Subject: Snake robot for crawl-space trials

We inspect ducts and floor voids, and we build our own field equipment. Before we put sensors into voids, our development group needs a wheelless snake robot to try out ways of moving on dry indoor floors. We need 5 a year.

It should pass a 70 mm opening when straight and fit our carrying case, which is 725 mm long inside. One person sets it down at arm's length, so please aim for 1.8 kg. It must run untethered, with no cable outside.

Every joint should bend at least 120° in any direction, and the direction of the bend must be able to go round without end. Neighbouring bodies must not twist against each other by more than 5°, or our later attitude sensors will disagree. The robot must lift half its length level: count on 1.5 N m at every powered joint axis. On a flat floor it should travel 1 m a minute.

The supply is 11.1 V nominal, with 12 W average draw for 0.3 hours. Our chargers are 18 V adapters with a 5.5 × 2.1 mm plug. A button on the robot and a loss of radio must both cut the motors, but the robot must still know its joint angles afterwards. There is no water and little dust, so open mechanisms are acceptable.

Our own people repair these robots. A failed motor must be replaceable without scrapping the parts around it.

Our workshop will make it. It is a small precision machine shop with two machinists, and it can send special work out. There is no budget for moulds or dies, and the smallest cutter they will run in steel is 1 mm. Parts and labour should stay under €12,000 a robot.

**Design reasoning**

## What the brief asks of a joint

A bend that goes round without end means that a body can roll about its own axis while the robot keeps its shape. That is also a way to travel: bent bodies that lie on the floor act as rollers. A tether would wind up, so the battery goes inside.

Two end bodies must lie parallel on the floor, with the rest clear of it. Three bodies would drag the middle one along the floor. Four bodies with three joints let the middle pair stand as an arch. With 196 mm between hinges and a 121° arch, the end bodies' axes lie 2 × 196 × cos 60.5° = 193 mm apart.

## Bending any way without twisting

| Joint | Verdict |
|---|---|
| Cross joint, two pins | Cannot pass 90° toward a pin's end, because the body then lies along that pin |
| Roll and pitch only | The bodies twist, and the harness winds up once a turn |
| Roll, pitch and a motorised second roll | Three more 87 g gearmotors, 0.26 kg in all |
| Roll, pitch and a geared second roll | Chosen: two motors a joint |

An anchor tube, fixed in the body before the joint, meshes with a free 38-tooth twist wheel on the hinge axis. A 12-tooth pinion on a sleeve in the next body meshes with the same wheel, so one roll undoes the other.

Bending disturbs this train by 38/12 of the bend. The pitch shaft's pinion walks round a 19-tooth wheel and turns 19/12 of it, exactly half. Spur pairs of 3:1 and 1.5:1 from one motor turn the sleeve twice as fast as the shaft, which cancels the bend.

## Two motors in 48 mm

In a middle body the motor faces are 196 − 2 × 74 = 48 mm apart, and a gearmotor is 47 mm long. Set 15 mm off the axis, two pass side by side in the 56 mm bore. End to end, each middle body would grow by at least 46 mm, taking the robot from 656 to 748 mm: too long for the case.

The cones taper from 60 to 30 mm. At 135° the two bodies may each fill 22.5° from the hinge. The cone's mouth, 30 mm out at 73 mm, takes 22.3°, which leaves about 0.4 mm between bodies. A 4 mm dowel in the outer fork stops the bend there. The arm meets it 10 mm from the hinge, so an error of 0.05 mm would close that gap (0.05 × 79 / 10 = 0.4 mm): the dowel's hole needs a closer tolerance.

## Torque at each axis

The motor gives 0.8 N m at 114°/s, and 1.3 N m at its current limit. Direct drive would miss 1.5 N m.

| | Roll | Pitch |
|---|---|---|
| Ratio | 45/15 = 3 | 3 × 19/12 = 4.75 |
| Efficiency assumed | 0.8 | 0.53, as power circulates |
| Rated, peak | 1.9, 3.1 N m | 2.0, 3.3 N m |
| Speed | 38°/s | 24°/s |
| Needed | 1.5 N m | 1.5 N m |

Each fork runs in two 6803 bearings with centres 9 mm apart; 1.5 N m of bending puts 167 N on each. The roll gear overhangs them: 1.5 N m / 11.25 mm = 133 N on its teeth, 25.4 mm behind the front bearing, puts another 375 N on the rear one. Flanged F688 bearings carry the hinge. Their 16 mm seats leave 1 mm of metal either side in the 18 mm outer arms.

A twist between bodies comes doubled onto the pitch pinion. At 1.5 N m that is 3 N m / 6.43 mm = 470 N on its teeth. Hence all gears are case-hardened 16MnCr5. The bevels have stub teeth of module 1.25 with round roots, which the shop's 1 mm cutter can reach. The twist wheel and its two pinions carry 5 µm of brass, and their flanks are cut that much under size.

## A harness that never winds up

Because the bodies don't twist, five cores can run through the joint without a slip ring. They go down the anchor tube, across the hinge and up the pitch shaft, in a 2.4 mm spring guard. The hinge is therefore two stub pins, which leave its middle free. The guard bends to a 7.5 mm radius at 121°, once a roll, so the harness is a wearing part, whose life has to be tested.

## Power, stop and joint angles

Three 10440 cells lie where the tail body would have its second motor: 11.1 V × 0.35 Ah = 3.9 Wh. Button and cut-off transistor break only the motors' bus. A separate logic rail keeps the step counters alive. In the model a timer still ends it 10 minutes after the button is pressed, a limit that the brief doesn't set, so the master card's program must be changed to hold the rail until it is switched off by radio or the pack is empty. At 0.2 A a full pack feeds it for 0.35 / 0.2 = 1.75 h. A full run takes 12 × 0.3 = 3.6 Wh and leaves 0.3 Wh, which lasts 0.3 / (11.1 × 0.2) = 0.14 h, about 8 minutes; after that the robot must find its zeros again. A robot forgotten in that state drains its pack, and how long one lasts has to be measured. From cold, a magnet in each roll gear gives that roll's index. Each pitch runs onto its stop dowel, then back to the first index of its own gear.

With the power cut, friction alone slows a raised arch, which could come down on the hand that pressed the button. Each drive card therefore needs three transistors, not in the model yet, that short the motor's windings whenever the bus is dead, so that a sinking joint has to drive its motor as a loaded generator.

## Making five a year

The price aim decides for three identical joints, one gearmotor type and catalogue bearings. It also decides for printed cradles, whose ribs and bosses would be slow to mill.

| Pieces | Material | Process and what it asks |
|---|---|---|
| Cones, barrels, bulkheads, gear plates, spacers | 6061-T6 | Turned; running seats and registers in one chucking |
| Forks | 7075-T6 | Turned and milled; hinge seats reamed in line, the inner fork's hexagon broached |
| Bevel gears | 16MnCr5 | Turned, teeth milled, hardened; the cutter needs run-out |
| Spur gears | 16MnCr5 | Hobbed, hardened; chamfered to slide into mesh |
| Twist sleeve | 16MnCr5 | Turned, hardened, ground for needles |
| Wheel and hinge pins | 42CrMo4 | Turned |
| Ring nut; bush; shaft bush | Stainless 303; acetal; phosphor bronze | Turned |
| Cradles, tail cap | PA12 | Nylon powder printing; no tool |
| End plate; wheel shield | 5052-H32; brass C260 | Laser-cut |
| Seven cards | FR4 | Etched, reflowed |

Barrel walls are 2 mm at the registers and 1.2 mm between, to save mass, with 0.9 mm under the turned line.

## Assembly and repair

Bearings and fork go into each cone first, then the gear plate, then the gears, one unit at a time and in sight. The bulkhead follows along a guide pin with motor and card. The two wheels go into the outer fork as one unit, the inner fork slides in behind, and both pins enter from outside. Barrels join the finished joints.

A motor's shaft only plugs into a pinion that has its own bearings. To change a motor, take off the barrel, cut the harness's tie and take its contacts out of the plug, draw out the bulkhead and undo two M2 screws. On the roll side the bulkhead must also be pulled off the anchor tube's press fit.

## Check against the brief

| Target | Verdict |
|---|---|
| 70 mm opening | Met: 60 mm |
| 725 mm case | Met: 638 mm, and 656 mm with cap and aerial |
| 1.8 kg | Missed: estimated 2.06 kg, of which the gearmotors are 0.52 kg. Question to the buyer: can one person set down 2.06 kg at arm's length? The 0.26 kg too much is the weight of three gearmotors, and lighter ones would cost torque |
| 120° any way, endless | Met: 135° |
| Twist within 5° | To be tested: about 2° of backlash, and bearing play may add as much |
| 1.5 N m an axis | To be tested: the motors give 1.9 and 2.0 N m if the assumed efficiencies hold, and the hinge bearing sees an estimated 600 N of its 710 N static rating |
| Lift half the length | To be tested: the tail half is the heavier, and asks about 1.07 kg × 9.81 × 0.16 m = 1.7 N m, against 2.0 rated |
| 1 m/min | Met at 11.1 V without slip: 38°/s on a 30 mm radius is 1.2 m/min. To be tested on a nearly empty pack, which turns the motors slower |
| 12 W for 0.3 h | To be tested: 3.9 / 12 = 0.32 h with a new pack, which leaves little margin. One that has lost a tenth of its charge gives 0.29 h, so room must be found for a larger pack |
| Charger plug, no outside cable | Met: 5.5 × 2.1 mm socket, charger for 18 V and pack inside |
| Stop, angles kept | Cutting the motors: met, by the button, and by the transistor after 100 ms without messages. Angles: missed after a full run, which leaves power to keep the angles for about 8 minutes only, and otherwise after the timer's 10 minutes. Without the timer, as long as the pack lasts, to be tested |
| Motor replaceable | Pitch side: met. Roll side: to be tested, for the press fit |
| 5 a year, no moulds or dies | Met |
| €12,000 | Not costed; served by shared joints, stock bearings and printed carriers. Parts and hours have to be added up before the release |

Weak spots:

- A stall at the roll drive's peak may mark the races of roll, hinge and wheel bearings, and brings the pitch pinion's flanks to their limit. A slip clutch would protect them but lose the zero of twist. This stays open: the hinge bearing reaches its 710 N at 1.5 × 710 / 600 = 1.775 N m, so the roll motors' current limit must be lowered to suit, which leaves less than the rated 1.9 N m but more than the 1.5 N m asked.
- An outer joint cannot lift all the rest level. That asks about 4.2 N m (1.66 kg × 9.81 × 0.26 m) against a 3.3 N m peak, so the chain must fold first.

Open points, whose answers the model that follows doesn't have:

- Sinking of the arch: there are no brakes. With the power cut, friction and, once the cards have their transistors, the shorted windings slow a raised arch but don't hold it, and it may still come down on the hand that pressed the button. How slowly it sinks has to be tested before the release. The shorted windings also make the joints stiffer to bend by hand, so it must also be tested whether a finger caught between two bodies can still be freed.
- Angles after a full run: holds up the release. How far the cards can sleep after a stop without missing a motor's step has to be worked out.
- Weight: the buyer's answer has to come before the release, since other gearmotors would change every joint.

design.py (build123d, millimetres) builds the pieces and their assembly, and ends with product, the parts list, where each made piece names the folder of its shop programs. Its other words: bodies: what moves as one, the first standing still; joins: how the copies of a body hold; joints: a tree, each at 0 in the pose drawn; flexible: thin and springy; stops: copies that meet at the end of a range; loops: pins that close a linkage; couples: gears, screws, belts and cables; rolls: how it runs on the floor; cables: drawn only; order: each copy with the way it comes from, and how far; show: about six seconds of the product at work; along: threaded on before the wire is fixed; yearly: how many are made in a year; spec: the ratings, loads, sizes and flows of such a product; drives: what moves each axis. Part 1 of 3:

FILE: design.py
"""Wheelless snake robot: four turned bodies on three torsion-free roll-pitch-roll joints.

Each joint has two motors. The body before it turns the inner fork (roll). The body after it turns the pitch shaft,
whose pinion walks round the pitch wheel on the inner fork (pitch), and at twice that speed the twist sleeve. Sleeve
and anchor tube mesh with one free twist wheel of twice the pitch wheel's teeth, so the bend cancels out of that
train and the second roll always undoes the first: but for 2 degrees of backlash, the bodies don't twist against
each other, and the harness never winds up. Both motors bear a bending load, and both run to roll.

A station is a distance from the hinge along a body's axis. Most pieces that lie on that axis have their origin at the hinge; barrel, spacers, ring nut and bush have it at their own end or flange.
"""
import math

from build123d import *


# ---- Bodies
BODY_D, BARREL_L, BARREL_BORE = 60, 50, 56
BARREL_RELIEF_D, BARREL_LAND, BARREL_RAMP = 57.6, 7, 2.5  # the wall is thinned between the registers
NOSE_D, NOSE, MOUTH = 30, 38, 73  # the cone's small end, and the stations of its two ends
LINK = 2 * MOUTH + BARREL_L
RIM = MOUTH + BARREL_L
SEAM, SEAM_W, SEAM_DEPTH = 15, 0.6, 0.3  # turned line round the barrel, from one end
CONE_SLOPE = (BODY_D - NOSE_D) / 2 / (MOUTH - NOSE)
CONE_WALL, LIP_D, LIP_L, POCKET_D = 1.8, 24, 1, 39
REGISTER_D, REGISTER = 50, 64.5
ROWS = [45, 135, 225, 315]  # rows of shell screws, from the motor's side
NOSE_SCREW, MIDDLE_SCREW, CONE_SCREW, BARREL_SCREW = 46, 58, 67.5, 76.5
M2, M2_CLEAR, M2_SINK = 2, 2.2, 4.5  # ISO 10642 M2
GUIDE_AT, GUIDE_D, GUIDE_L, GUIDE_DEPTH = (-16.5, 0), 3, 24, 3.5  # dowel that clocks gear plate and bulkhead in the cone
KEY_AT, KEY_D, KEY_L, KEY_DEPTH = (0, 27.5), 2, 5, 2  # dowel that clocks the barrel
BREAK = 0.3  # lead-in chamfers
RUN, SLIP, FLOAT = 0.03, 0.04, 0.1  # running play, play of registers and spacers, and end play
CLOSE = 0.02  # play of the round bonded seat, and of the holes that slide on a dowel
HEX_PLAY = 0.06  # of a milled hexagon in its broached hole; the compound fills it
GUIDE_TIGHT, STOP_TIGHT = 0.01, 0.02  # the holes that hold guide pin and stop pin are reamed so much under size
TIGHT, BEARING_FIT = 0.04, 0.01  # interference of a bush; a ball bearing is so much tight in its housing (N7) and easy on its shaft (g5)

# ---- Roll bearings
BEARING_BORE, BEARING_D, BEARING_W = 17, 26, 5  # 6803
INNER_RING_D = 19.5  # what touches the inner ring only
HOUSING_D, SPIGOT_D = BEARING_D - BEARING_FIT, BEARING_BORE - BEARING_FIT
SPACER_L, SPACER_BORE, WAIST_D, LAND_L = 4, 20.5, 18, 0.7  # the inner spacer's waist clears the nose screws
FRONT_BEARING = NOSE + LIP_L
SPACER = FRONT_BEARING + BEARING_W
REAR_BEARING = SPACER + SPACER_L
NUT = REAR_BEARING + BEARING_W
NUT_D, NUT_L, NUT_PITCH, NUT_SLOT, NUT_SLOT_DEPTH = 22, 3, 0.75, 3, 1  # M17 x 0.75
TUBE_D, BUSH_D, BUSH_L, FLANGE_D, FLANGE_T = 10, 12, 6, 15, 1  # anchor tube and twist sleeve; the anchor tube's bush
BUSH_FREE_BORE = TUBE_D + TIGHT  # closes to size as the bush is pressed in
NEEDLE_D, NEEDLE_L, NEEDLE_FIT, NEEDLE_LIP, NEEDLE_LIP_D = 14, 10, 0.03, 1, 10.6  # HK1010 round the twist sleeve, in R7
THRUST_D, THRUST_T = 16, 0.5  # DIN 988 10 x 16, behind the sleeve pinion

# ---- Forks and hinge
INNER_ARM_W, OUTER_ARM_W = 16, 18  # an arm ends half its width past the hinge
CROTCH, HEEL, CROTCH_R, TIP_R = 31, 37.5, 3, 0.5
OUTER_W, OUTER_GAP, INNER_GAP = 41.6, 33.6, 24.4
# The hinge bearing behind the wheels also takes their thrust and tilting moment.
PIN_D, PIN_BEARING_D, PIN_BEARING_W, PIN_FLANGE_D, PIN_FLANGE_T = 8, 16, 5, 18, 1.1  # F688ZZ, its flange between the forks
INNER_W = OUTER_GAP - 2 * PIN_FLANGE_T
PIN_HOUSING_D, PIN_HEAD_D, PIN_HEAD_T = PIN_BEARING_D - BEARING_FIT, 9.6, 0.8
PIN_RELIEF_D, PIN_RELIEF = 19.6, 0.2  # keeps the inner arm off the bearing's outer ring
PIN_SEAT, PIN_TIGHT, PIN_SHORT = 7, 0.03, 0.2  # the seat is round on one pin and hexagonal on the other; the journal ends short, so that the head clamps
M3, M3_CLEAR, M3_SINK, PIN_SCREW_L = 3, 3.2, 6.8, 18  # ISO 10642 M3
PITCH_RANGE, STOP_D, STOP_L = 135, 4, 8
STOP_R = (INNER_ARM_W + STOP_D) / 2 / math.sin(math.radians(PITCH_RANGE))  # a dowel in the outer arm, which the inner arm meets either way

# ---- Bevel gears: stub teeth with a round root, which a 1 mm cutter can reach
PRESSURE = 20
BEVEL_M, BEVEL_ADDENDUM, BEVEL_SHIFT, BEVEL_BACKLASH = 1.25, 0.8, 0.2, 0.025
PINION_Z, PITCH_Z = 12, 19
TWIST_Z = 2 * PITCH_Z
PLATING = 0.005  # brass on the case-hardened twist wheel and its two pinions, whose flanks are cut so much under size
TWIST_FACE, PITCH_FACE, TRENCH_W = 5.5, 4, 1.5  # the cutter runs out into a trench inside a wheel's teeth
WHEEL_D, WHEEL_FRONT, WHEEL_FLOOR, WHEEL_RIM, WHEEL_BACK, WHEEL_BACK_D = 48, 5.5, 7.2, 8.5, 11.5, 45.4  # the twist wheel; its faces from the joint's middle
WHEEL_BEARING, WHEEL_BEARING_BORE, WHEEL_BEARING_D, WHEEL_BEARING_W = 6.8, 25, 32, 4  # 6705, between the two wheels
WHEEL_LIP, WHEEL_LIP_D, SHIELD_D, SHIELD_BORE, SHIELD_T = 6, 30.6, 36, 16, 0.4
PITCH_WHEEL_FLOOR, PITCH_FLANGE_D, PITCH_FLANGE_T, PITCH_HUB_D, PITCH_SOCKET = 6.5, 26.6, 0.5, 15, 4
SLEEVE_HUB_D, SLEEVE_BORE, SLEEVE_HEX, SLEEVE_SOCKET = 12, 7.3, 9, 5.5
SHAFT_BUSH_D, SHAFT_BUSH_L, SHAFT_BUSH_FLANGE, SHAFT_BUSH_BREAK = 8, 5.5, 0.8, 0.2  # bronze, between sleeve pinion and pitch shaft
UNDER_FLATS, CHIP_ROOM = 0.1, 0.5  # a broach's pilot hole is so much smaller than its flats, and in a blind socket so much deeper
SHAFT_HUB_D, SHAFT_SEAT_D, SHAFT_BORE, SHAFT_HEX, BELL_D, THROAT = 9.5, 7, 3.9, 6, 6.2, 14  # the harness bends within a bell mouth
ANCHOR_BORE, ANCHOR_WAIST_D, ANCHOR_TIGHT = 6.9, 8.6, 0.02
ANCHOR_ROOM = 0.3  # between the standing anchor tube's shoulder and the turning bush's flange
SHAFT_LINER_D, ANCHOR_LINER_D, LINER_WALL = 4, 7, 0.5  # PTFE tubes round the harness, pushed in

# ---- Spur gears, case-hardened, between gear plate and bulkhead
SPUR_M, SPUR_SHIFT, SPUR_BACKLASH, GEAR_W, SLEEVE_GEAR_W = 0.5, 0.3, 0.015, 4.5, 4
MOTOR_PINION_Z, GEAR_Z = 15, 45  # 3 : 1 to the inner fork and to the pitch shaft
TWIST_PINION_Z, SLEEVE_GEAR_Z = 24, 36  # 1.5 : 1 to the twist sleeve
MOTOR_X = SPUR_M * (MOTOR_PINION_Z + GEAR_Z) / 2
OUTER_END = NUT + NUT_L
GEAR_PLATE, GEAR_PLATE_T, GEAR_PLATE_D, GEAR_PLATE_BORE, SCALLOP_Y, SCALLOP_D = OUTER_END + 0.3, 3.5, 42, 17, 22, 24
PINION_HEX_FROM = GEAR_PLATE + GEAR_PLATE_T
SLEEVE_GEAR, SLEEVE_GEAR_HUB_D = PINION_HEX_FROM + 0.5, 12.5
SLEEVE_END = SLEEVE_GEAR + SLEEVE_GEAR_W
SHIM_D, SHIM_T = 13, 0.3  # DIN 988 7 x 13
INDEX_GEAR = SLEEVE_END + SHIM_T  # roll gear and shaft gear
SHAFT_GROOVE_D, SHAFT_GROOVE_W, CLIP_RECESS_D, CLIP_RECESS = 6.7, 0.9, 16, 2  # DIN 471 7 x 0.8, under the shaft gear
INNER_END, ROLL_HEX, TAIL_D = INDEX_GEAR + GEAR_W, 14, 15.6
SMALL_W, RING_ROOM = 3, 1.6  # width of the three small bearings; a shoulder's hole is so much smaller than the outer ring
PLATE_BEARING, PINION_BEARING, SHAFT_BEARING = (4, 10), (6, 12), (10, 15)  # MR104 and MR126 straddle the pinion; 6700 carries the shaft gear
PINION_HEX, PINION_NECK_D, PINION_SOCKET, COLLAR_D = 5.5, 6.3, 6, 11.4

# ---- Bulkhead and gearmotor
WEB, MOTOR_FACE, BULKHEAD_END = 69.5, 74, 79.5
FRONT_RIM_BORE, REAR_RIM_BORE, FRONT_SLOT, REAR_SLOT, RELIEF_D = 44, 50, 28, 32, 23  # crossing slots leave four lugs of each rim
WINDOWS = [(x, side * y, d) for x, y, d in ((0, 16.5, 14), (-16, 8, 11)) for side in (1, -1)]
SHAFT_FLATS, TUBE_END = INDEX_GEAR + CLIP_RECESS - FLOAT, MOTOR_FACE - 0.3
MOTOR_D, GEARHEAD_L, FLAT_MOTOR_L = 22, 32.2, 14.8  # a three-stage planetary head on a flat brushless motor, of the class of GPX 22 and ECX FLAT 22
MOTOR_L = GEARHEAD_L + FLAT_MOTOR_L
PILOT_D, PILOT_L, PILOT_RECESS, OUTPUT_D, OUTPUT_FLAT, OUTPUT_L = 16, 0.8, 1, 4, 3.5, 7  # the shaft is ordered at this length
MOTOR_SCREWS, MOTOR_THREAD_L = [(MOTOR_X, 9.5), (MOTOR_X, -9.5)], 4.5
INDEX_R, HALL_R, HALL_ANGLE, HALL_D, MAGNET_D, MAGNET_L = 8.8, 9.6, 120, 3, 2, 2
MAGNET_SEAT = 1.9  # the magnet stands proud of its steel gear

CARD_W, CARD_L, CARD_T, CARD_Y, CARD_NEAR = 38, 28, 1.6, 17, 80
CARD_MID = CARD_NEAR + CARD_L / 2
CARD_SCREWS = [(-12, -4), (12, -4)]
CARD_PADS, CARD_PAD = [(x, side * (CARD_L / 2 - 0.6)) for x, _ in CARD_SCREWS for side in (1, -1)], (3, 1.2)
TAPPING_CLEAR, TAPPING_PILOT = 2.4, 1.7  # 2.2 mm screws; the first also passes M2 in printed pieces
CRADLE_R, CRADLE_Y, CRADLE_W, CRADLE_T, CRADLE_END, CRADLE_BOSS_D = 27.6, 21.5, 29, 1.8, 109, 5
FOOT_W, FOOT_Y, FOOT_END, FOOT_WINDOW = 24, 10.2, 79, (11, 9)
FOOT_SCREWS = [(-9, 13), (9, 13)]  # a driver reaches them from behind, between card and motor
TONGUE_W, TONGUE_T, TONGUE_END, TIE, TIE_W, TIE_T, TIE_HEAD = 3, 2, 81, 77, 2.5, 1, 4  # the harness is tied to the cradle's tongue
PLATE_D, PLATE_T, MOTOR_HOLE_D = 55.6, 2, 22.5
PLATE_SCREWS = [(-5, 24), (5, 24)]  # in the ends of a cradle's ribs
PLATE_WINDOWS = [(-15, 0, 13), (-5, -17, 9), (8, -19, 6)]  # x, y and size of the end plate's holes
RIBBON_SLOT, RIBBON_Y, GROMMET_WALL = (14, 6), 15.5, 0.8
CELL_D, PACK_L, CAP_WALL, CAP_L, CAP_BORE, CAP_SLEEVE, CAP_FLANGE = 10.2, 46, 2, 7, 47, 24, 1  # three 10440 cells
CAP_FACE = RIM + CAP_FLANGE
PAD_D, PAD_T, PAD_ROOM = 14, 1.5, 1  # foam behind the pack
PANEL, PANEL_T, PANEL_PLAY = CAP_FACE - 2, 2, 0.3  # button and socket are sunk below the cap's face
BUTTON_AT, BUTTON_D, BUTTON_HEAD_D, BUTTON_L, TERMINAL_L = (0.8, 13), 12, 14, 13, 4
SOCKET_AT, SOCKET_D, SOCKET_HEAD_D, SOCKET_BODY_D, SOCKET_L = (-9, -17.5), 8, 10, 6.5, 13
AERIAL_AT, AERIAL_D, AERIAL_L, AERIAL_THREAD, AERIAL_STUD = (0, -7), 8, 17, 6, 6  # it stands outside the metal barrel
PANEL_NUT_T = 2
EH_PITCH, EH_T, EH_H = 2.5, 3.8, 8  # JST EH, mated; these stand lengthwise over the gap between the motors, where their plugs lift off
SH_PITCH, SH_T, SH_H = 1, 3, 6  # JST SH, mated; lying for the motor, and else upright
BUS_AT, LINK_AT, HALL_AT, MOTOR_AT = (2.5, -0.7), (-2.5, -0.7), (0, -11.4), (0, (CARD_L - SH_H) / 2)  # on a drive card
MASTER_LINK_AT, PACK_AT, SWITCH_AT, CHARGE_AT, RADIO_AT = (2.5, -4), (-2.5, -7.5), (-2.5, 2.6), (3, 7.2), (12.3, 6)  # on the master card
HARNESS_D, HARNESS_BEND, LINK_T, LINK_BEND, LINK_SLACK, LEAD_D = 2.4, 7.5, 1.2, 3.7, 4, 1

ARCH, SPIN = 121, 168
POSE = [(SPIN, 90), (SPIN - 90, ARCH), (SPIN, -90)]

UP = (Align.CENTER, Align.CENTER, Align.MIN)
DOWN = (Align.CENTER, Align.CENTER, Align.MAX)


def polar(r, degrees):
    return r * math.cos(math.radians(degrees)), r * math.sin(math.radians(degrees))


def cone_r(station):
    return NOSE_D / 2 + CONE_SLOPE * (station - NOSE)


def half_section(points):
    """A turned piece's section, from (radius, z)."""
    with BuildSketch(Plane.XZ) as section:
        Polygon(*points, align=None)
    return section.sketch


def hexagon(across_flats, z):
    """A hexagon at height z, with two flats facing along X."""
    with BuildSketch(Plane.XY.offset(z)) as section:
        RegularPolygon(across_flats / 2, 6, major_radius=False, rotation=30)
    return section.sketch


def flats(across_flats, d, z):
    """What milling a hexagon takes off a shaft of diameter d."""
    with BuildSketch(Plane.XY.offset(z)) as section:
        Circle(d)
        RegularPolygon(across_flats / 2, 6, major_radius=False, rotation=30, mode=Mode.SUBTRACT)
    return section.sketch


def collar(bore, d, z):
    with BuildSketch(Plane.XY.offset(z)) as section:
        Circle(d / 2)
        Circle(bore / 2, mode=Mode.SUBTRACT)
    return section.sketch


def lead_in(d, z, inward):
    """Section of the chamfer at the mouth of a hole, round or hexagonal, that runs up (1) or down (-1) from z."""
    return half_section([(0, z), (d / 2 + BREAK, z), (d / 2 - BREAK, z + inward * 2 * BREAK), (0, z + inward * 2 * BREAK)])


def d_sketch(play, z):
    """The gearmotor's shaft with its flat."""
    r, flat = OUTPUT_D / 2 + play / 2, OUTPUT_FLAT - OUTPUT_D / 2 + play / 2
    corner = math.degrees(math.acos(flat / r))
    with BuildSketch(Plane.XY.offset(z)) as section:
        with BuildLine():
            ThreePointArc(*(polar(r, a) for a in (corner, 180, -corner)))
            Line(polar(r, -corner), polar(r, corner))
        make_face()
    return section.sketch


def half_tooth(r, m, teeth, shift, backlash):
    """Half the angle, in degrees, that an involute tooth takes at radius r."""
    pressure, pitch_r = math.radians(PRESSURE), m * teeth / 2
    there = math.acos(min(1, pitch_r * math.cos(pressure) / r))
    at_pitch = (m * (math.pi / 2 + 2 * shift * math.tan(pressure)) - backlash) / (2 * pitch_r)
    return math.degrees(at_pitch + math.tan(pressure) - pressure - math.tan(there) + there)


def spur_tip(teeth, shift=0):
    return SPUR_M * (teeth + 2 + 2 * shift)


def spur_teeth(teeth, shift, z):
    """A spur gear's outline, with a tooth on +X."""
    tip = spur_tip(teeth, shift) / 2
    root = tip - 2.25 * SPUR_M
    foot = max(root, SPUR_M * teeth / 2 * math.cos(math.radians(PRESSURE)))
    flank = [(r, half_tooth(r, SPUR_M, teeth, shift, SPUR_BACKLASH)) for r in (foot, (2 * foot + tip) / 3, tip)]
    step, base = 360 / teeth, flank[0][1]
    with BuildSketch(Plane.XY.offset(z)) as outline:
        with BuildLine():
            for middle in (k * step for k in range(teeth)):
                for side in (-1, 1):
                    ThreePointArc(*(polar(r, middle + side * half) for r, half in flank))
                    if foot > root:
                        Line(polar(root, middle + side * base), polar(foot, middle + side * base))
                ThreePointArc(*(polar(tip, middle + side * flank[2][1]) for side in (-1, 0, 1)))
                ThreePointArc(*(polar(root, middle + a) for a in (base, step / 2, step - base)))
        make_face()
    return outline.sketch


class Bevel:
    """A straight bevel gear on a right-angle drive: apex at the origin, body toward +Z."""

    def __init__(self, teeth, mate, face, plating=0):
        self.teeth, self.shift = teeth, BEVEL_SHIFT if teeth < mate else -BEVEL_SHIFT
        self.backlash = BEVEL_BACKLASH + 2 * plating
        self.angle = math.atan2(teeth, mate)
        self.distance = BEVEL_M * math.hypot(teeth, mate) / 2
        self.toe = 1 - face / self.distance
        self.addendum = BEVEL_M * (BEVEL_ADDENDUM + self.shift)
        self.working = BEVEL_M * (BEVEL_ADDENDUM - self.shift)
        self.dedendum = self.working + 0.1 + 0.55 * math.cos(self.angle)
        self.first_gap = 90 + (180 / teeth if teeth > mate else 0)  # wheels have a tooth on +Y, pinions a gap
        self.heel_tip, self.toe_tip = self.point(self.addendum), self.point(self.addendum, self.toe)
        self.heel_root, self.toe_root = self.point(-self.dedendum), self.point(-self.dedendum, self.toe)

    def point(self, height, size=1):
        """(radius, z) at a height over the pitch cone; size is 1 at the heel and 0 at the apex."""
        sin, cos = math.sin(self.angle), math.cos(self.angle)
        return size * (self.distance * sin + height * cos), size * (self.distance * cos - height * sin)

    def flank(self):
        """Three points (across, height) of the involute at the heel, from its foot to above the tip."""
        teeth = self.teeth / math.cos(self.angle)
        pitch_r = BEVEL_M * teeth / 2
        foot, top = max(pitch_r - self.working, pitch_r * math.cos(math.radians(PRESSURE))), pitch_r + self.addendum + 0.1
        points = [polar(r, 180 / teeth - half_tooth(r, BEVEL_M, teeth, self.shift, self.backlash)) for r in (foot, (2 * foot + top) / 3, top)]
        return [(across, up - pitch_r) for up, across in points]

    def section(self, size):
        """One gap's section, on +X."""
        r, z = self.point(0, size)
        back = Plane((r, 0, z), x_dir=(0, -1, 0), z_dir=(math.sin(self.angle), 0, math.cos(self.angle)))
        flank = [(size * u, size * v) for u, v in self.flank()]
        (half, foot), (wide, top) = flank[0], flank[2]
        low = min(foot, -size * self.working)
        with BuildSketch(back) as gap:
            with BuildLine():
                for side in (-1, 1):
                    ThreePointArc(*((side * u, v) for u, v in flank))
                    if foot - low > 0.01:
                        Line((side * half, low), (side * half, foot))
                    else:
                        low = foot
                ThreePointArc((-half, low), (0, -size * self.dedendum), (half, low))
                Polyline((-wide, top), (-wide, top + size), (wide, top + size), (wide, top))
            make_face()
        return gap.sketch

    def gap(self):
        with BuildPart() as gap:
            loft([self.section(self.toe - 1.1 / self.distance), self.section(1.16)], ruled=True)
        return gap.part

    def pinion_head(self, mouth_d, hub_d):
        """A pinion's blank: flat toe, face cone and back cone down to the hub."""
        (tip_r, tip_z), front = self.heel_tip, round(self.toe_root[1], 1)
        back = tip_z + (tip_r - hub_d / 2) * math.tan(self.angle)
        return [(mouth_d / 2, front), (front * tip_r / tip_z, front), (tip_r, tip_z), (hub_d / 2, back)]

    def wheel_face(self, floor, front, d):
        """A wheel's blank: the trench's outer wall, flat toe, and the face cone out to its diameter."""
        slope, dish = self.toe_tip[1] / self.toe_tip[0], round(self.toe_root[0], 1)
        return [(dish, floor), (dish, front), (front / slope, front), (d / 2, d / 2 * slope)]


TWIST_BEVEL, SLEEVE_BEVEL = Bevel(TWIST_Z, PINION_Z, TWIST_FACE, PLATING), Bevel(PINION_Z, TWIST_Z, TWIST_FACE, PLATING)
PITCH_BEVEL, SHAFT_BEVEL = Bevel(PITCH_Z, PINION_Z, PITCH_FACE), Bevel(PINION_Z, PITCH_Z, PITCH_FACE)
SLEEVE_TOE = round(SLEEVE_BEVEL.toe_root[1], 1)


def radial(station, r):
    """The four places of a row of shell screws, with Z pointing outward."""
    return [Rot(0, 0, a) * Location((r, 0, station), (0, 90, 0)) for a in ROWS]


def sunk(station):
    """Radius at which a countersunk head lies just under the cone's face."""
    return round(cone_r(station - M2_SINK / 2) - 0.05, 1)


BARREL_SUNK = BODY_D / 2 - 0.1

# ---- Shell
CONE_OUTSIDE = [(NOSE_D / 2, NOSE), (BODY_D / 2, MOUTH)]
PLATE_SEAT_END, RAMP = PINION_HEX_FROM - 0.2, 2.5  # the ramp leads the gear plate in
CONE_INSIDE = [
    (REGISTER_D / 2 + BREAK, MOUTH), (REGISTER_D / 2, MOUTH - BREAK), (REGISTER_D / 2, REGISTER), (cone_r(REGISTER) - CONE_WALL, REGISTER),
    (GEAR_PLATE_D / 2 + RAMP, PLATE_SEAT_END + RAMP), (GEAR_PLATE_D / 2, PLATE_SEAT_END), (GEAR_PLATE_D / 2, GEAR_PLATE),
    (POCKET_D / 2, GEAR_PLATE), (POCKET_D / 2, NUT), (HOUSING_D / 2 + BREAK, NUT), (HOUSING_D / 2, NUT - BREAK), (HOUSING_D / 2, FRONT_BEARING),
    (LIP_D / 2, FRONT_BEARING), (LIP_D / 2, NOSE)]
CONE_SEATS = [(NOSE_SCREW, 5.5), (MIDDLE_SCREW, 2.5), (CONE_SCREW, 2.5)]  # station and depth
CONE_DOWELS = [((*GUIDE_AT, NUT), GUIDE_D - GUIDE_TIGHT, GUIDE_DEPTH), ((*KEY_AT, MOUTH), KEY_D, KEY_DEPTH)]


def make_cone():
    with BuildPart() as cone:
        revolve(half_section(CONE_OUTSIDE + CONE_INSIDE), Axis.Z)
        for station, depth in CONE_SEATS:
            with Locations(*radial(station, sunk(station))):
                CounterSinkHole(M2_CLEAR / 2, M2_SINK / 2, depth, 90)
        for place, d, depth in CONE_DOWELS:
            with Locations(place):
                Cylinder(d / 2, depth, align=DOWN, mode=Mode.SUBTRACT)
    return cone.part


BARREL_OUTSIDE = [(BODY_D / 2 - BREAK, 0), (BODY_D / 2, BREAK), (BODY_D / 2, BARREL_L - BREAK), (BODY_D / 2 - BREAK, BARREL_L)]
BARREL_INSIDE = [
    (BARREL_BORE / 2 + BREAK, BARREL_L), (BARREL_BORE / 2, BARREL_L - BREAK), (BARREL_BORE / 2, BARREL_L - BARREL_LAND),
    (BARREL_RELIEF_D / 2, BARREL_L - BARREL_LAND - BARREL_RAMP), (BARREL_RELIEF_D / 2, BARREL_LAND + BARREL_RAMP),
    (BARREL_BORE / 2, BARREL_LAND), (BARREL_BORE / 2, BREAK), (BARREL_BORE / 2 + BREAK, 0)]
BARREL_HOLES = [BARREL_SCREW - MOUTH, RIM - BARREL_SCREW]
NOTCH_AT, NOTCH_L = (0, KEY_AT[1] + 0.05), KEY_L - KEY_DEPTH + 0.3  # for the key pin, at both ends


def make_barrel():
    with BuildPart() as barrel:
        revolve(half_section(BARREL_OUTSIDE + BARREL_INSIDE), Axis.Z)
        extrude(collar(BODY_D - 2 * SEAM_DEPTH, BODY_D, BARREL_L - SEAM), SEAM_W, mode=Mode.SUBTRACT)
        with Locations(*(place for z in BARREL_HOLES for place in radial(z, BARREL_SUNK))):
            CounterSinkHole(M2_CLEAR / 2, M2_SINK / 2, 3, 90)
        with Locations((*NOTCH_AT, 0), (*NOTCH_AT, BARREL_L)):
            Cylinder(KEY_D / 2, 2 * NOTCH_L, mode=Mode.SUBTRACT)
    return barrel.part


def bearing_seat(d, z, inward, depth):
    """Section of the seat for a small bearing of diameter d, with its lead-in, and of the hole through its shoulder."""
    r, hole = (d - BEARING_FIT) / 2, (d - RING_ROOM) / 2
    return half_section([(x, z + inward * along) for x, along in ((0, 0), (r + BREAK, 0), (r, BREAK), (r, SMALL_W), (hole, SMALL_W), (hole, depth), (0, depth))])


def on_motor_axis(section):
    with BuildPart() as room:
        revolve(section, Axis.Z)
    return Pos(MOTOR_X, 0) * room.part


PLATE_SPIGOT_R, PLATE_THREAD_L = (GEAR_PLATE_D - SLIP) / 2, 4.2
GEAR_PLATE_OUTSIDE = [(PLATE_SPIGOT_R - BREAK, GEAR_PLATE), (PLATE_SPIGOT_R, GEAR_PLATE + BREAK), (PLATE_SPIGOT_R, PINION_HEX_FROM)]


def make_gear_plate():
    """Carries the far end of the motor pinion"""
    seat = on_motor_axis(bearing_seat(PLATE_BEARING[1], PINION_HEX_FROM, -1, GEAR_PLATE_T))
    with BuildPart() as plate:
        revolve(half_section(GEAR_PLATE_OUTSIDE + [(GEAR_PLATE_BORE / 2, PINION_HEX_FROM), (GEAR_PLATE_BORE / 2, GEAR_PLATE)]), Axis.Z)
        with BuildSketch(Plane.XY.offset(GEAR_PLATE)), GridLocations(0, 2 * SCALLOP_Y, 1, 2):
            Circle(SCALLOP_D / 2)
        extrude(amount=GEAR_PLATE_T, mode=Mode.SUBTRACT)
        add(seat, mode=Mode.SUBTRACT)
        with Locations((*GUIDE_AT, PINION_HEX_FROM)):
            Hole((GUIDE_D + CLOSE) / 2)
        with Locations(*radial(MIDDLE_SCREW, GEAR_PLATE_D / 2)):
            Hole(M2 / 2, PLATE_THREAD_L)
    return plate.part


FRONT_RIM, CONE_SPIGOT_R, BARREL_SPIGOT_R = REGISTER + 0.2, (REGISTER_D - SLIP) / 2, BARREL_BORE / 2 - SLIP
BULKHEAD_OUTSIDE = [
    (CONE_SPIGOT_R - BREAK, FRONT_RIM), (CONE_SPIGOT_R, FRONT_RIM + BREAK), (CONE_SPIGOT_R, MOUTH),
    (BARREL_SPIGOT_R, MOUTH), (BARREL_SPIGOT_R, BULKHEAD_END - BREAK), (BARREL_SPIGOT_R - BREAK, BULKHEAD_END)]
BULKHEAD_REAR = [(REAR_RIM_BORE / 2, BULKHEAD_END), (REAR_RIM_BORE / 2, MOTOR_FACE)]
BULKHEAD_FRONT = [(FRONT_RIM_BORE / 2, WEB), (FRONT_RIM_BORE / 2, FRONT_RIM)]
WEB_T, KEY_ROOM_D = MOTOR_FACE - WEB, 2.5


def bulkhead(side):
    """Joins cone and barrel, and carries gearmotor, pinion bearing, Hall switch and, toward +Y or -Y, the card cradle"""
    seat = on_motor_axis(bearing_seat(PINION_BEARING[1], WEB, 1, WEB_T))
    with BuildPart() as plate:
        revolve(half_section(BULKHEAD_OUTSIDE + BULKHEAD_REAR + [(0, MOTOR_FACE), (0, WEB)] + BULKHEAD_FRONT), Axis.Z)
        for width, start, end in ((FRONT_SLOT, FRONT_RIM, WEB), (REAR_SLOT, MOTOR_FACE, BULKHEAD_END)):
            with BuildSketch(Plane.XY.offset(start)):
                Rectangle(width, BODY_D)
                Rectangle(BODY_D, width)
            extrude(amount=end - start, mode=Mode.SUBTRACT)
        with BuildSketch(Plane.XY.offset(WEB)):
            for x, y, d in WINDOWS + [(*polar(side * HALL_R, HALL_ANGLE), HALL_D), (*KEY_AT, KEY_ROOM_D)] + [(x, side * y, M2) for x, y in FOOT_SCREWS]:
                with Locations((x, y)):
                    Circle(d / 2)
        extrude(amount=WEB_T, mode=Mode.SUBTRACT)
        add(seat, mode=Mode.SUBTRACT)
        with Locations((MOTOR_X, 0, MOTOR_FACE)):
            Cylinder(PILOT_D / 2, PILOT_RECESS, align=DOWN, mode=Mode.SUBTRACT)
        with Locations(*(Location((x, y, WEB), (180, 0, 0)) for x, y in MOTOR_SCREWS)):
            CounterSinkHole(M2_CLEAR / 2, M2_SINK / 2, WEB_T, 90)
        with Locations(Location((*GUIDE_AT, WEB), (180, 0, 0))):
            CounterSinkHole((GUIDE_D + CLOSE) / 2, (GUIDE_D + CLOSE) / 2 + BREAK, WEB_T, 90)
        for station, r in ((CONE_SCREW, REGISTER_D / 2), (BARREL_SCREW, BARREL_BORE / 2)):
            with Locations(*radial(station, r)):
                Hole(M2 / 2, 4)
    return plate.part


def make_roll_bulkhead():
    with BuildPart() as plate:
        add(bulkhead(-1))
        extrude(hexagon(SLEEVE_HEX, WEB), WEB_T, mode=Mode.SUBTRACT)  # holds the anchor tube
        revolve(lead_in(SLEEVE_HEX, WEB, 1), Axis.Z, mode=Mode.SUBTRACT)
    return plate.part


def make_pitch_bulkhead():
    with BuildPart() as plate:
        add(bulkhead(1))
        revolve(bearing_seat(SHAFT_BEARING[1], WEB, 1, WEB_T), Axis.Z, mode=Mode.SUBTRACT)  # takes the shaft gear's bearing
    return plate.part


# ---- Forks
THREAD_RELIEF, THREAD_RELIEF_D = 1.5, 15.9
SPINDLE = [
    (INNER_RING_D / 2, HEEL), (INNER_RING_D / 2, FRONT_BEARING), (SPIGOT_D / 2, FRONT_BEARING), (SPIGOT_D / 2, OUTER_END - 0.5), (SPIGOT_D / 2 - 0.5, OUTER_END)]
TAIL = [(TAIL_D / 2, OUTER_END), (TAIL_D / 2, INNER_END - BREAK), (TAIL_D / 2 - BREAK, INNER_END)]
NEEDLE_R, NEEDLES = (NEEDLE_D - NEEDLE_FIT) / 2, [CROTCH + NEEDLE_LIP, OUTER_END - NEEDLE_L]
OUTER_BORE = [(NEEDLE_R + BREAK, OUTER_END), (NEEDLE_R, OUTER_END - BREAK), (NEEDLE_R, NEEDLES[0]), (NEEDLE_LIP_D / 2, NEEDLES[0]), (NEEDLE_LIP_D / 2, CROTCH)]
INNER_BORE = [(BUSH_D / 2, INNER_END), (BUSH_D / 2, CROTCH)]
STOP_HOLE = Location((0, OUTER_W / 2, STOP_R), (-90, 0, 0))


def arm_faces(width):
    """The two faces, width apart, that the hinge's axis passes through, with Z pointing away from the middle."""
    return [Location((0, side * width / 2, 0), (-side * 90, 0, 0)) for side in (1, -1)]


def fork(width, gap, arm_w, spindle, bore):
    with BuildPart() as body:
        with BuildSketch(Plane.YZ) as side:
            with Locations((0, -arm_w / 2)):
                Rectangle(width, arm_w / 2 + HEEL, align=(Align.CENTER, Align.MIN))
            with Locations((0, CROTCH)):
                RectangleRounded(gap, 2 * CROTCH, CROTCH_R, align=(Align.CENTER, Align.MAX), mode=Mode.SUBTRACT)
            fillet(side.vertices().group_by(Axis.Y)[0], TIP_R)
        extrude(amount=arm_w / 2, both=True)
        revolve(half_section([(0, HEEL), *spindle, (0, spindle[-1][1])]), Axis.Z)
        extrude(collar(THREAD_RELIEF_D, INNER_RING_D, NUT - THREAD_RELIEF), THREAD_RELIEF, mode=Mode.SUBTRACT)
        revolve(half_section([(0, bore[0][1]), *bore, (0, CROTCH)]), Axis.Z, mode=Mode.SUBTRACT)
    return body.part


def make_outer_fork():
    with BuildPart() as body:
        add(fork(OUTER_W, OUTER_GAP, OUTER_ARM_W, SPINDLE, OUTER_BORE))
        with Locations(*arm_faces(OUTER_GAP)):  # the hinge bearings go in from inside
            Cylinder(PIN_HOUSING_D / 2, (OUTER_W - OUTER_GAP) / 2, align=UP, mode=Mode.SUBTRACT)
            Cone(PIN_HOUSING_D / 2 + BREAK, PIN_HOUSING_D / 2, BREAK, align=UP, mode=Mode.SUBTRACT)
        with Locations(STOP_HOLE):
            Hole((STOP_D - STOP_TIGHT) / 2, (OUTER_W - OUTER_GAP) / 2)
    return body.part


def make_inner_fork():
    with BuildPart() as body:
        add(fork(INNER_W, INNER_GAP, INNER_ARM_W, SPINDLE + TAIL, INNER_BORE))
        extrude(flats(ROLL_HEX - HEX_PLAY, TAIL_D, INDEX_GEAR), GEAR_W, mode=Mode.SUBTRACT)
        with BuildSketch(Plane.XZ):  # the wheel pin's seat
            RegularPolygon(PIN_SEAT / 2, 6, major_radius=False, rotation=30)
        extrude(amount=INNER_W / 2, mode=Mode.SUBTRACT)
        with BuildSketch(Plane.XZ):  # the hinge pin's seat
            Circle(PIN_SEAT / 2)
        extrude(amount=-INNER_W / 2, mode=Mode.SUBTRACT)
        with BuildSketch(*(Plane(face) for face in arm_faces(INNER_W))):
            Circle(PIN_RELIEF_D / 2)
            Circle(PIN_HEAD_D / 2, mode=Mode.SUBTRACT)
        extrude(amount=-PIN_RELIEF, mode=Mode.SUBTRACT)
        with Locations(*arm_faces(INNER_W)):
            Cone(PIN_SEAT / 2 - BREAK, PIN_SEAT / 2 + BREAK, 2 * BREAK, align=DOWN, mode=Mode.SUBTRACT)
    return body.part


SPACER_D = HOUSING_D - SLIP
SPACER_OUTSIDE = [(SPACER_D / 2 - BREAK, 0), (SPACER_D / 2, BREAK), (SPACER_D / 2, SPACER_L - BREAK), (SPACER_D / 2 - BREAK, SPACER_L)]


def make_bearing_spacer():
    """Screwed into the nose, it locates both outer rings"""
    with BuildPart() as ring:
        revolve(half_section(SPACER_OUTSIDE + [(SPACER_BORE / 2, SPACER_L), (SPACER_BORE / 2, 0)]), Axis.Z)
        with Locations(*radial(NOSE_SCREW - SPACER, BEARING_D / 2)):
            Hole(M2 / 2, 4)
    return ring.part


INNER_SPACER_BORE = BEARING_BORE + SLIP


def make_inner_spacer():
    """Takes the ring nut's force and sets the preload: it is faced to suit, shorter than its bearing spacer by the pair's end play and 0.01"""
    with BuildPart() as ring:
        extrude(collar(INNER_SPACER_BORE, INNER_RING_D, 0), SPACER_L)
        extrude(collar(WAIST_D, INNER_RING_D, LAND_L), SPACER_L - 2 * LAND_L, mode=Mode.SUBTRACT)
        revolve(lead_in(INNER_SPACER_BORE, 0, 1), Axis.Z, mode=Mode.SUBTRACT)
    return ring.part


NUT_OUTSIDE = [(INNER_RING_D / 2, 0), (INNER_RING_D / 2, 0.4), (NUT_D / 2, 0.4), (NUT_D / 2, NUT_L)]


def make_ring_nut():
    """Clamps the roll bearings' inner rings"""
    with BuildPart() as nut:
        revolve(half_section(NUT_OUTSIDE + [(BEARING_BORE / 2, NUT_L), (BEARING_BORE / 2, 0)]), Axis.Z)
        with BuildSketch():
            with PolarLocations(NUT_D / 2 - NUT_SLOT_DEPTH + NUT_SLOT / 2, 4):
                Circle(NUT_SLOT / 2)
        extrude(amount=NUT_L, mode=Mode.SUBTRACT)
    return nut.part


BUSH_OUTSIDE = [(FLANGE_D / 2, -FLANGE_T), (FLANGE_D / 2, 0), ((BUSH_D + TIGHT) / 2, 0), ((BUSH_D + TIGHT) / 2, BUSH_L - BREAK), (BUSH_D / 2 - 0.2, BUSH_L)]
BUSH_INSIDE = [(BUSH_FREE_BORE / 2, BUSH_L), (BUSH_FREE_BORE / 2, BREAK - FLANGE_T), (BUSH_FREE_BORE / 2 + BREAK, -FLANGE_T)]


def make_bush():
    """Its flange is shut in by the anchor tube's shoulder, so it stays in when the acetal creeps"""
    with BuildPart() as bush:
        revolve(half_section(BUSH_OUTSIDE + BUSH_INSIDE), Axis.Z)
    return bush.part


# ---- Bevel gears and hinge pins
ANCHOR_D, SLEEVE_D, SHAFT_D = TUBE_D - SLIP, TUBE_D - BEARING_FIT, SHAFT_SEAT_D - RUN


def shaft_end(shoulder, d, end):
    return [(d / 2, shoulder), (d / 2, end - 2 * BREAK), (d / 2 - 2 * BREAK, end)]


def pinion(bevel, section):
    """A bevel pinion; the harness runs through it."""
    gap = bevel.gap()
    with BuildPart() as gear:
        revolve(half_section(section), Axis.Z)
        with PolarLocations(0, bevel.teeth, bevel.first_gap):
            add(gap, mode=Mode.SUBTRACT)
    return gear.part


ANCHOR_SHOULDER = CROTCH - FLANGE_T - ANCHOR_ROOM
ANCHOR_OUTSIDE = SLEEVE_BEVEL.pinion_head(ANCHOR_BORE + 2 * BREAK, SLEEVE_HUB_D) + [(SLEEVE_HUB_D / 2, ANCHOR_SHOULDER)] + shaft_end(ANCHOR_SHOULDER, ANCHOR_D, TUBE_END)
ANCHOR_INSIDE = [(ANCHOR_BORE / 2 + BREAK, TUBE_END), (ANCHOR_BORE / 2, TUBE_END - BREAK), (ANCHOR_BORE / 2, SLEEVE_TOE + BREAK)]
ANCHOR_WAIST = CROTCH + BUSH_L + 1, WEB - 1.5


def make_anchor_tube():
    """Case-hardened at its head. Runs in the inner fork's bush; its hexagon is pressed home into the roll bulkhead, which takes the mesh's thrust."""
    with BuildPart() as tube:
        add(pinion(SLEEVE_BEVEL, ANCHOR_OUTSIDE + ANCHOR_INSIDE))
        extrude(collar(ANCHOR_WAIST_D, TUBE_D, ANCHOR_WAIST[0]), ANCHOR_WAIST[1] - ANCHOR_WAIST[0], mode=Mode.SUBTRACT)
        extrude(flats(SLEEVE_HEX + ANCHOR_TIGHT, TUBE_D, WEB), TUBE_END - WEB, mode=Mode.SUBTRACT)
    return tube.part


SLEEVE_SHOULDER = CROTCH - THRUST_T
SLEEVE_PILOT = SLEEVE_SHOULDER - SLEEVE_SOCKET - CHIP_ROOM
SLEEVE_PINION_OUTSIDE = SLEEVE_BEVEL.pinion_head(SHAFT_BUSH_D + 2 * BREAK, SLEEVE_HUB_D) + [(SLEEVE_HUB_D / 2, SLEEVE_SHOULDER)]
SLEEVE_PINION_INSIDE = [(SHAFT_BUSH_D / 2, SLEEVE_SHOULDER), (SHAFT_BUSH_D / 2, SLEEVE_TOE + BREAK)]


def make_sleeve_pinion():
    """Case-hardened, and bonded on the twist sleeve's hexagon; its bore holds the shaft bush."""
    with BuildPart() as gear:
        add(pinion(SLEEVE_BEVEL, SLEEVE_PINION_OUTSIDE + SLEEVE_PINION_INSIDE))
        with Locations((0, 0, SLEEVE_SHOULDER)):
            Hole((SLEEVE_HEX - UNDER_FLATS) / 2, SLEEVE_SOCKET + CHIP_ROOM)
        extrude(hexagon(SLEEVE_HEX, SLEEVE_SHOULDER), -SLEEVE_SOCKET, mode=Mode.SUBTRACT)
        revolve(lead_in(SLEEVE_HEX, SLEEVE_SHOULDER, -1), Axis.Z, mode=Mode.SUBTRACT)
    return gear.part


SHAFT_SHOULDER, SHAFT_BUSH_END, SHAFT_BUSH_R = SLEEVE_TOE - SHAFT_BUSH_FLANGE, SLEEVE_TOE + SHAFT_BUSH_L, (SHAFT_BUSH_D - CLOSE) / 2
SHAFT_BUSH_OUTSIDE = [(SHAFT_HUB_D / 2, SHAFT_SHOULDER), (SHAFT_HUB_D / 2, SLEEVE_TOE), (SHAFT_BUSH_R, SLEEVE_TOE),
                      (SHAFT_BUSH_R, SHAFT_BUSH_END - SHAFT_BUSH_BREAK), (SHAFT_BUSH_R - SHAFT_BUSH_BREAK, SHAFT_BUSH_END)]
SHAFT_BUSH_INSIDE = [(SHAFT_SEAT_D / 2, SHAFT_BUSH_END), (SHAFT_SEAT_D / 2, SHAFT_SHOULDER + BREAK), (SHAFT_SEAT_D / 2 + BREAK, SHAFT_SHOULDER)]


def make_shaft_bush():
    """The pitch shaft's front bearing, greased. It is bonded into the sleeve pinion, and its flange takes the shaft's thrust"""
    with BuildPart() as bush:
        revolve(half_section(SHAFT_BUSH_OUTSIDE + SHAFT_BUSH_INSIDE), Axis.Z)
    return bush.part


SLEEVE_START, SLEEVE_FLATS = SLEEVE_SHOULDER - SLEEVE_SOCKET + 0.2, OUTER_END + FLOAT
SLEEVE_OUTSIDE = [(SLEEVE_D / 2 - 2 * BREAK, SLEEVE_START)] + shaft_end(SLEEVE_START + 2 * BREAK, SLEEVE_D, SLEEVE_END)


def make_twist_sleeve():
    """Hardened and ground, for the needles run on it"""
    with BuildPart() as tube:
        revolve(half_section(SLEEVE_OUTSIDE + [(SLEEVE_BORE / 2, SLEEVE_END), (SLEEVE_BORE / 2, SLEEVE_START)]), Axis.Z)
        for start, end in ((SLEEVE_START, SLEEVE_SHOULDER), (SLEEVE_FLATS, SLEEVE_END)):
            extrude(flats(SLEEVE_HEX - HEX_PLAY, TUBE_D, start), end - start, mode=Mode.SUBTRACT)
    return tube.part


SHAFT_OUTSIDE = SHAFT_BEVEL.pinion_head(BELL_D, SHAFT_HUB_D) + [(SHAFT_HUB_D / 2, SHAFT_SHOULDER)] + shaft_end(SHAFT_SHOULDER, SHAFT_D, TUBE_END)
SHAFT_INSIDE = [(SHAFT_BORE / 2 + BREAK, TUBE_END), (SHAFT_BORE / 2, TUBE_END - BREAK), (SHAFT_BORE / 2, THROAT)]


def make_pitch_shaft():
    with BuildPart() as tube:
        add(pinion(SHAFT_BEVEL, SHAFT_OUTSIDE + SHAFT_INSIDE))
        extrude(collar(SHAFT_GROOVE_D, TUBE_D, INDEX_GEAR), SHAFT_GROOVE_W, mode=Mode.SUBTRACT)
        extrude(flats(SHAFT_HEX - HEX_PLAY, SHAFT_D, SHAFT_FLATS), TUBE_END - SHAFT_FLATS, mode=Mode.SUBTRACT)
    return tube.part


def wheel(bevel, face, rest):
    gap, (dish, floor) = bevel.gap(), face[0]
    with BuildPart() as gear:
        revolve(half_section([(dish - TRENCH_W, floor), *face, *rest, (dish - TRENCH_W, rest[-1][1])]), Axis.Z)
        with PolarLocations(0, bevel.teeth, bevel.first_gap):
            add(gap, mode=Mode.SUBTRACT)
    return gear.part


WHEEL_SEAT_R = (WHEEL_BEARING_D - BEARING_FIT) / 2
TWIST_WHEEL_FACE = TWIST_BEVEL.wheel_face(WHEEL_FLOOR, WHEEL_FRONT, WHEEL_D)
TWIST_WHEEL_BACK = [(WHEEL_D / 2, WHEEL_RIM), (WHEEL_BACK_D / 2, WHEEL_BACK)]
TWIST_WHEEL_BORE = [(WHEEL_SEAT_R + BREAK, WHEEL_BACK), (WHEEL_SEAT_R, WHEEL_BACK - BREAK), (WHEEL_SEAT_R, WHEEL_BEARING), (WHEEL_LIP_D / 2, WHEEL_BEARING),
                    (WHEEL_LIP_D / 2, WHEEL_LIP)]

def make_twist_wheel():
    """Case-hardened, for it passes the whole twist between two bodies and a share of the bend. Runs on a ball bearing round the
    pitch wheel; its lip hands the meshes' thrust to the outer ring."""
    return wheel(TWIST_BEVEL, TWIST_WHEEL_FACE, TWIST_WHEEL_BACK + TWIST_WHEEL_BORE)


def make_wheel_shield():
    """Closes the twist wheel's back over its bearing."""
    return ring(SHIELD_BORE, SHIELD_D, SHIELD_T)


JOURNAL_D, JOURNAL_END, HUB_END = WHEEL_BEARING_BORE - CLOSE, WHEEL_BEARING + WHEEL_BEARING_W, INNER_GAP / 2
PITCH_WHEEL_FRONT = round(PITCH_BEVEL.toe_tip[1], 1)
PITCH_WHEEL_FACE = PITCH_BEVEL.wheel_face(PITCH_WHEEL_FLOOR, PITCH_WHEEL_FRONT, JOURNAL_D)
PITCH_WHEEL_BACK = [(JOURNAL_D / 2, JOURNAL_END), (PITCH_FLANGE_D / 2, JOURNAL_END), (PITCH_FLANGE_D / 2, JOURNAL_END + PITCH_FLANGE_T),
                    (PITCH_HUB_D / 2, JOURNAL_END + PITCH_FLANGE_T), (PITCH_HUB_D / 2, HUB_END - BREAK), (PITCH_HUB_D / 2 - BREAK, HUB_END)]


def make_pitch_wheel():
    """Case-hardened, for a twist between the bodies comes doubled onto its pinion. The wheel pin keys it to the inner fork."""
    with BuildPart() as gear:
        add(wheel(PITCH_BEVEL, PITCH_WHEEL_FACE, PITCH_WHEEL_BACK + [(M3 / 2, HUB_END), (M3 / 2, PITCH_WHEEL_FRONT)]))
        with Locations((0, 0, HUB_END)):
            Hole((PIN_SEAT - UNDER_FLATS) / 2, PITCH_SOCKET + CHIP_ROOM)
        extrude(hexagon(PIN_SEAT, HUB_END), -PITCH_SOCKET, mode=Mode.SUBTRACT)
        revolve(lead_in(PIN_SEAT, HUB_END, -1), Axis.Z, mode=Mode.SUBTRACT)
    return gear.part


PIN_JOURNAL_D, SEAT_END, PIN_HEAD = PIN_D - BEARING_FIT, INNER_W / 2 + PIN_SHORT, INNER_W / 2 + PIN_BEARING_W
PIN_END = PIN_HEAD + PIN_HEAD_T
PIN_TOP = [(PIN_JOURNAL_D / 2, PIN_HEAD), (PIN_HEAD_D / 2, PIN_HEAD), (PIN_HEAD_D / 2, PIN_END - BREAK), (PIN_HEAD_D / 2 - BREAK, PIN_END)]
WHEEL_PIN_TIP, HINGE_SEAT_R = HUB_END - PITCH_SOCKET + 0.3, (PIN_SEAT + PIN_TIGHT) / 2
WHEEL_PIN_OUTSIDE = [(PIN_SEAT / 2 - BREAK, WHEEL_PIN_TIP), (PIN_JOURNAL_D / 2, WHEEL_PIN_TIP + 0.8)] + PIN_TOP
HINGE_PIN_OUTSIDE = [(HINGE_SEAT_R - BREAK, HUB_END), (HINGE_SEAT_R, HUB_END + BREAK), (HINGE_SEAT_R, SEAT_END), (PIN_JOURNAL_D / 2 - BREAK, SEAT_END),
                     (PIN_JOURNAL_D / 2, SEAT_END + BREAK)] + PIN_TOP


def make_wheel_pin():
    """The hinge is two stub pins, put in from outside, so that the harness can cross its middle. This one's screw clamps
    hinge bearing, inner arm and pitch wheel together."""
    with BuildPart() as stub:
        revolve(half_section([(0, WHEEL_PIN_TIP), *WHEEL_PIN_OUTSIDE, (0, PIN_END)]), Axis.Z)
        extrude(flats(PIN_SEAT - HEX_PLAY, PIN_HEAD_D, WHEEL_PIN_TIP), SEAT_END - WHEEL_PIN_TIP, mode=Mode.SUBTRACT)
        with Locations((0, 0, PIN_END)):
            CounterSinkHole(M3_CLEAR / 2, M3_SINK / 2, PIN_END, 90)
    return stub.part


def make_hinge_pin():
    """Pressed into the other inner arm until its head meets the bearing; the thread is for drawing it out."""
    with BuildPart() as stub:
        revolve(half_section([(M3 / 2, HUB_END), *HINGE_PIN_OUTSIDE, (M3 / 2, PIN_END)]), Axis.Z)
    return stub.part


# ---- Spur gears
def spur(teeth, shift, start, end):
    """The ends of the teeth are chamfered, to slide into mesh."""
    r = spur_tip(teeth, shift) / 2
    with BuildPart() as gear:
        extrude(spur_teeth(teeth, shift, start), end - start)
        for z, inward in ((start, 1), (end, -1)):
            revolve(half_section([(r - BREAK, z), (r + BREAK, z), (r + BREAK, z + inward * 2 * BREAK)]), Axis.Z, mode=Mode.SUBTRACT)
    return gear.part


MAGNET_HOLE = Location((INDEX_R, 0, INNER_END))


def index_gear():
    """The 45-tooth gear, with a seat for the index magnet."""
    with BuildPart() as gear:
        add(spur(GEAR_Z, -SPUR_SHIFT, INDEX_GEAR, INNER_END))
        with Locations(MAGNET_HOLE):
            Hole(MAGNET_D / 2 + 0.025, MAGNET_SEAT)
    return gear.part


def make_roll_gear():
    with BuildPart() as gear:
        add(index_gear())
        extrude(hexagon(ROLL_HEX, INDEX_GEAR), GEAR_W, mode=Mode.SUBTRACT)
        revolve(lead_in(ROLL_HEX, INDEX_GEAR, 1), Axis.Z, mode=Mode.SUBTRACT)
    return gear.part


SHAFT_GEAR_END, RECESS_FLOOR = WEB + SMALL_W + BREAK, INDEX_GEAR + CLIP_RECESS
SHAFT_GEAR_HUB = [(COLLAR_D / 2, INNER_END), (COLLAR_D / 2, WEB - FLOAT)] + shaft_end(WEB - FLOAT, SHAFT_BEARING[0] - BEARING_FIT, SHAFT_GEAR_END)


def make_shaft_gear():
    """Bonded on the pitch shaft's hexagon; its hub runs in the bulkhead's bearing."""
    with BuildPart() as gear:
        add(index_gear())
        revolve(half_section([(0, INNER_END), *SHAFT_GEAR_HUB, (0, SHAFT_GEAR_END)]), Axis.Z)
        with Locations((0, 0, RECESS_FLOOR)):
            Cylinder(CLIP_RECESS_D / 2, CLIP_RECESS, align=DOWN, mode=Mode.SUBTRACT)
        extrude(hexagon(SHAFT_HEX, RECESS_FLOOR), SHAFT_GEAR_END - RECESS_FLOOR, mode=Mode.SUBTRACT)
        revolve(lead_in(SHAFT_HEX, RECESS_FLOOR, 1), Axis.Z, mode=Mode.SUBTRACT)
    return gear.part


def make_sleeve_gear():
    with BuildPart() as gear:
        add(spur(SLEEVE_GEAR_Z, 0, SLEEVE_GEAR, SLEEVE_END))
        with Locations((0, 0, SLEEVE_FLATS)):
            Cylinder(SLEEVE_GEAR_HUB_D / 2, SLEEVE_GEAR - SLEEVE_FLATS, align=UP)
        extrude(hexagon(SLEEVE_HEX, SLEEVE_FLATS), SLEEVE_END - SLEEVE_FLATS, mode=Mode.SUBTRACT)
        revolve(lead_in(SLEEVE_HEX, SLEEVE_FLATS, 1), Axis.Z, mode=Mode.SUBTRACT)
    return gear.part


PINION_START, PINION_SHOULDER, PINION_END = PINION_HEX_FROM - SMALL_W, WEB - FLOAT, WEB + SMALL_W
PINION_NOSE_R, PINION_TAIL_R = (PLATE_BEARING[0] - BEARING_FIT) / 2, (PINION_BEARING[0] - BEARING_FIT) / 2
PINION_NOSE = [(PINION_NOSE_R - BREAK, PINION_START), (PINION_NOSE_R, PINION_START + BREAK), (PINION_NOSE_R, PINION_HEX_FROM),
               (PINION_NECK_D / 2 - BREAK, PINION_HEX_FROM), (PINION_NECK_D / 2, PINION_HEX_FROM + BREAK), (PINION_NECK_D / 2, SLEEVE_END)]
PINION_TAIL = [(PINION_TAIL_R, PINION_SHOULDER), (PINION_TAIL_R, PINION_END - BREAK), (PINION_TAIL_R - BREAK, PINION_END)]
PINION_PILOT_D = 2 * OUTPUT_FLAT - OUTPUT_D - UNDER_FLATS


def make_motor_pinion():
    """Runs in two bearings of its own, which take the teeth's force. The gearmotor's shaft only plugs into it, and draws out freely."""
    with BuildPart() as gear:
        revolve(half_section([(0, PINION_START), *PINION_NOSE, (PINION_TAIL_R, SLEEVE_END), *PINION_TAIL[1:], (0, PINION_END)]), Axis.Z)
        extrude(flats(PINION_HEX - HEX_PLAY, PINION_NECK_D, PINION_HEX_FROM), SLEEVE_END - PINION_HEX_FROM, mode=Mode.SUBTRACT)
        add(spur(MOTOR_PINION_Z, SPUR_SHIFT, SLEEVE_END, PINION_SHOULDER))
        with Locations((0, 0, PINION_END)):
            Hole(PINION_PILOT_D / 2, PINION_SOCKET + CHIP_ROOM)
        extrude(d_sketch(0, PINION_END), -PINION_SOCKET, mode=Mode.SUBTRACT)
        revolve(half_section([(0, PINION_END), (OUTPUT_D / 2 + BREAK, PINION_END), (0, PINION_END - OUTPUT_D / 2 - BREAK)]), Axis.Z, mode=Mode.SUBTRACT)
    return gear.part


TWIST_PINION_TURN = 180 / TWIST_PINION_Z  # a flat of its hexagon lies under a gap, so that both pinions mesh at once


def make_twist_pinion():
    """Bonded on the motor pinion's hexagon."""
    with BuildPart() as gear:
        add(spur(TWIST_PINION_Z, 0, SLEEVE_GEAR, SLEEVE_END))
        with BuildSketch(Plane.XY.offset(SLEEVE_GEAR)):
            RegularPolygon(PINION_HEX / 2, 6, major_radius=False, rotation=30 - TWIST_PINION_TURN)
        extrude(amount=SLEEVE_GEAR_W, mode=Mode.SUBTRACT)
        revolve(lead_in(PINION_HEX, SLEEVE_END, -1), Axis.Z, mode=Mode.SUBTRACT)
    return gear.part


def card():
    with BuildPart() as board:
        with BuildSketch():
            RectangleRounded(CARD_W, CARD_L, 1)
            with Locations(*CARD_SCREWS):
                Circle(TAPPING_CLEAR / 2, mode=Mode.SUBTRACT)
        extrude(amount=CARD_T)
    return board.part


def make_drive_card():
    return card()


def make_master_card():
    return card()


def shelf(start, end):
    """A ribbed strip inside the barrel's wall that holds a card, plugs facing the axis."""
    with BuildPart() as strip:
        with BuildSketch(Plane.XY.offset(start)):
            with Locations((0, CRADLE_Y)):
                Rectangle(CRADLE_W, CRADLE_T, align=(Align.CENTER, Align.MIN))
            with Locations(*PLATE_SCREWS):
                Circle(CRADLE_BOSS_D / 2 - 0.1)
        extrude(amount=end - start)
        with BuildSketch(Plane.XZ.offset(-CRADLE_Y)):  # two bosses and four pads under the card
            with Locations(*((x, CARD_MID + y) for x, y in CARD_SCREWS)):
                Circle(CRADLE_BOSS_D / 2)
            with Locations(*((x, CARD_MID + y) for x, y in CARD_PADS)):
                Rectangle(*CARD_PAD)
        extrude(amount=CRADLE_Y - CARD_Y - CARD_T)
        with Locations(*(Location((x, CARD_Y + CARD_T, CARD_MID + y), (90, 0, 0)) for x, y in CARD_SCREWS)):
            Hole(TAPPING_PILOT / 2, CRADLE_R - CARD_Y)
    return strip.part
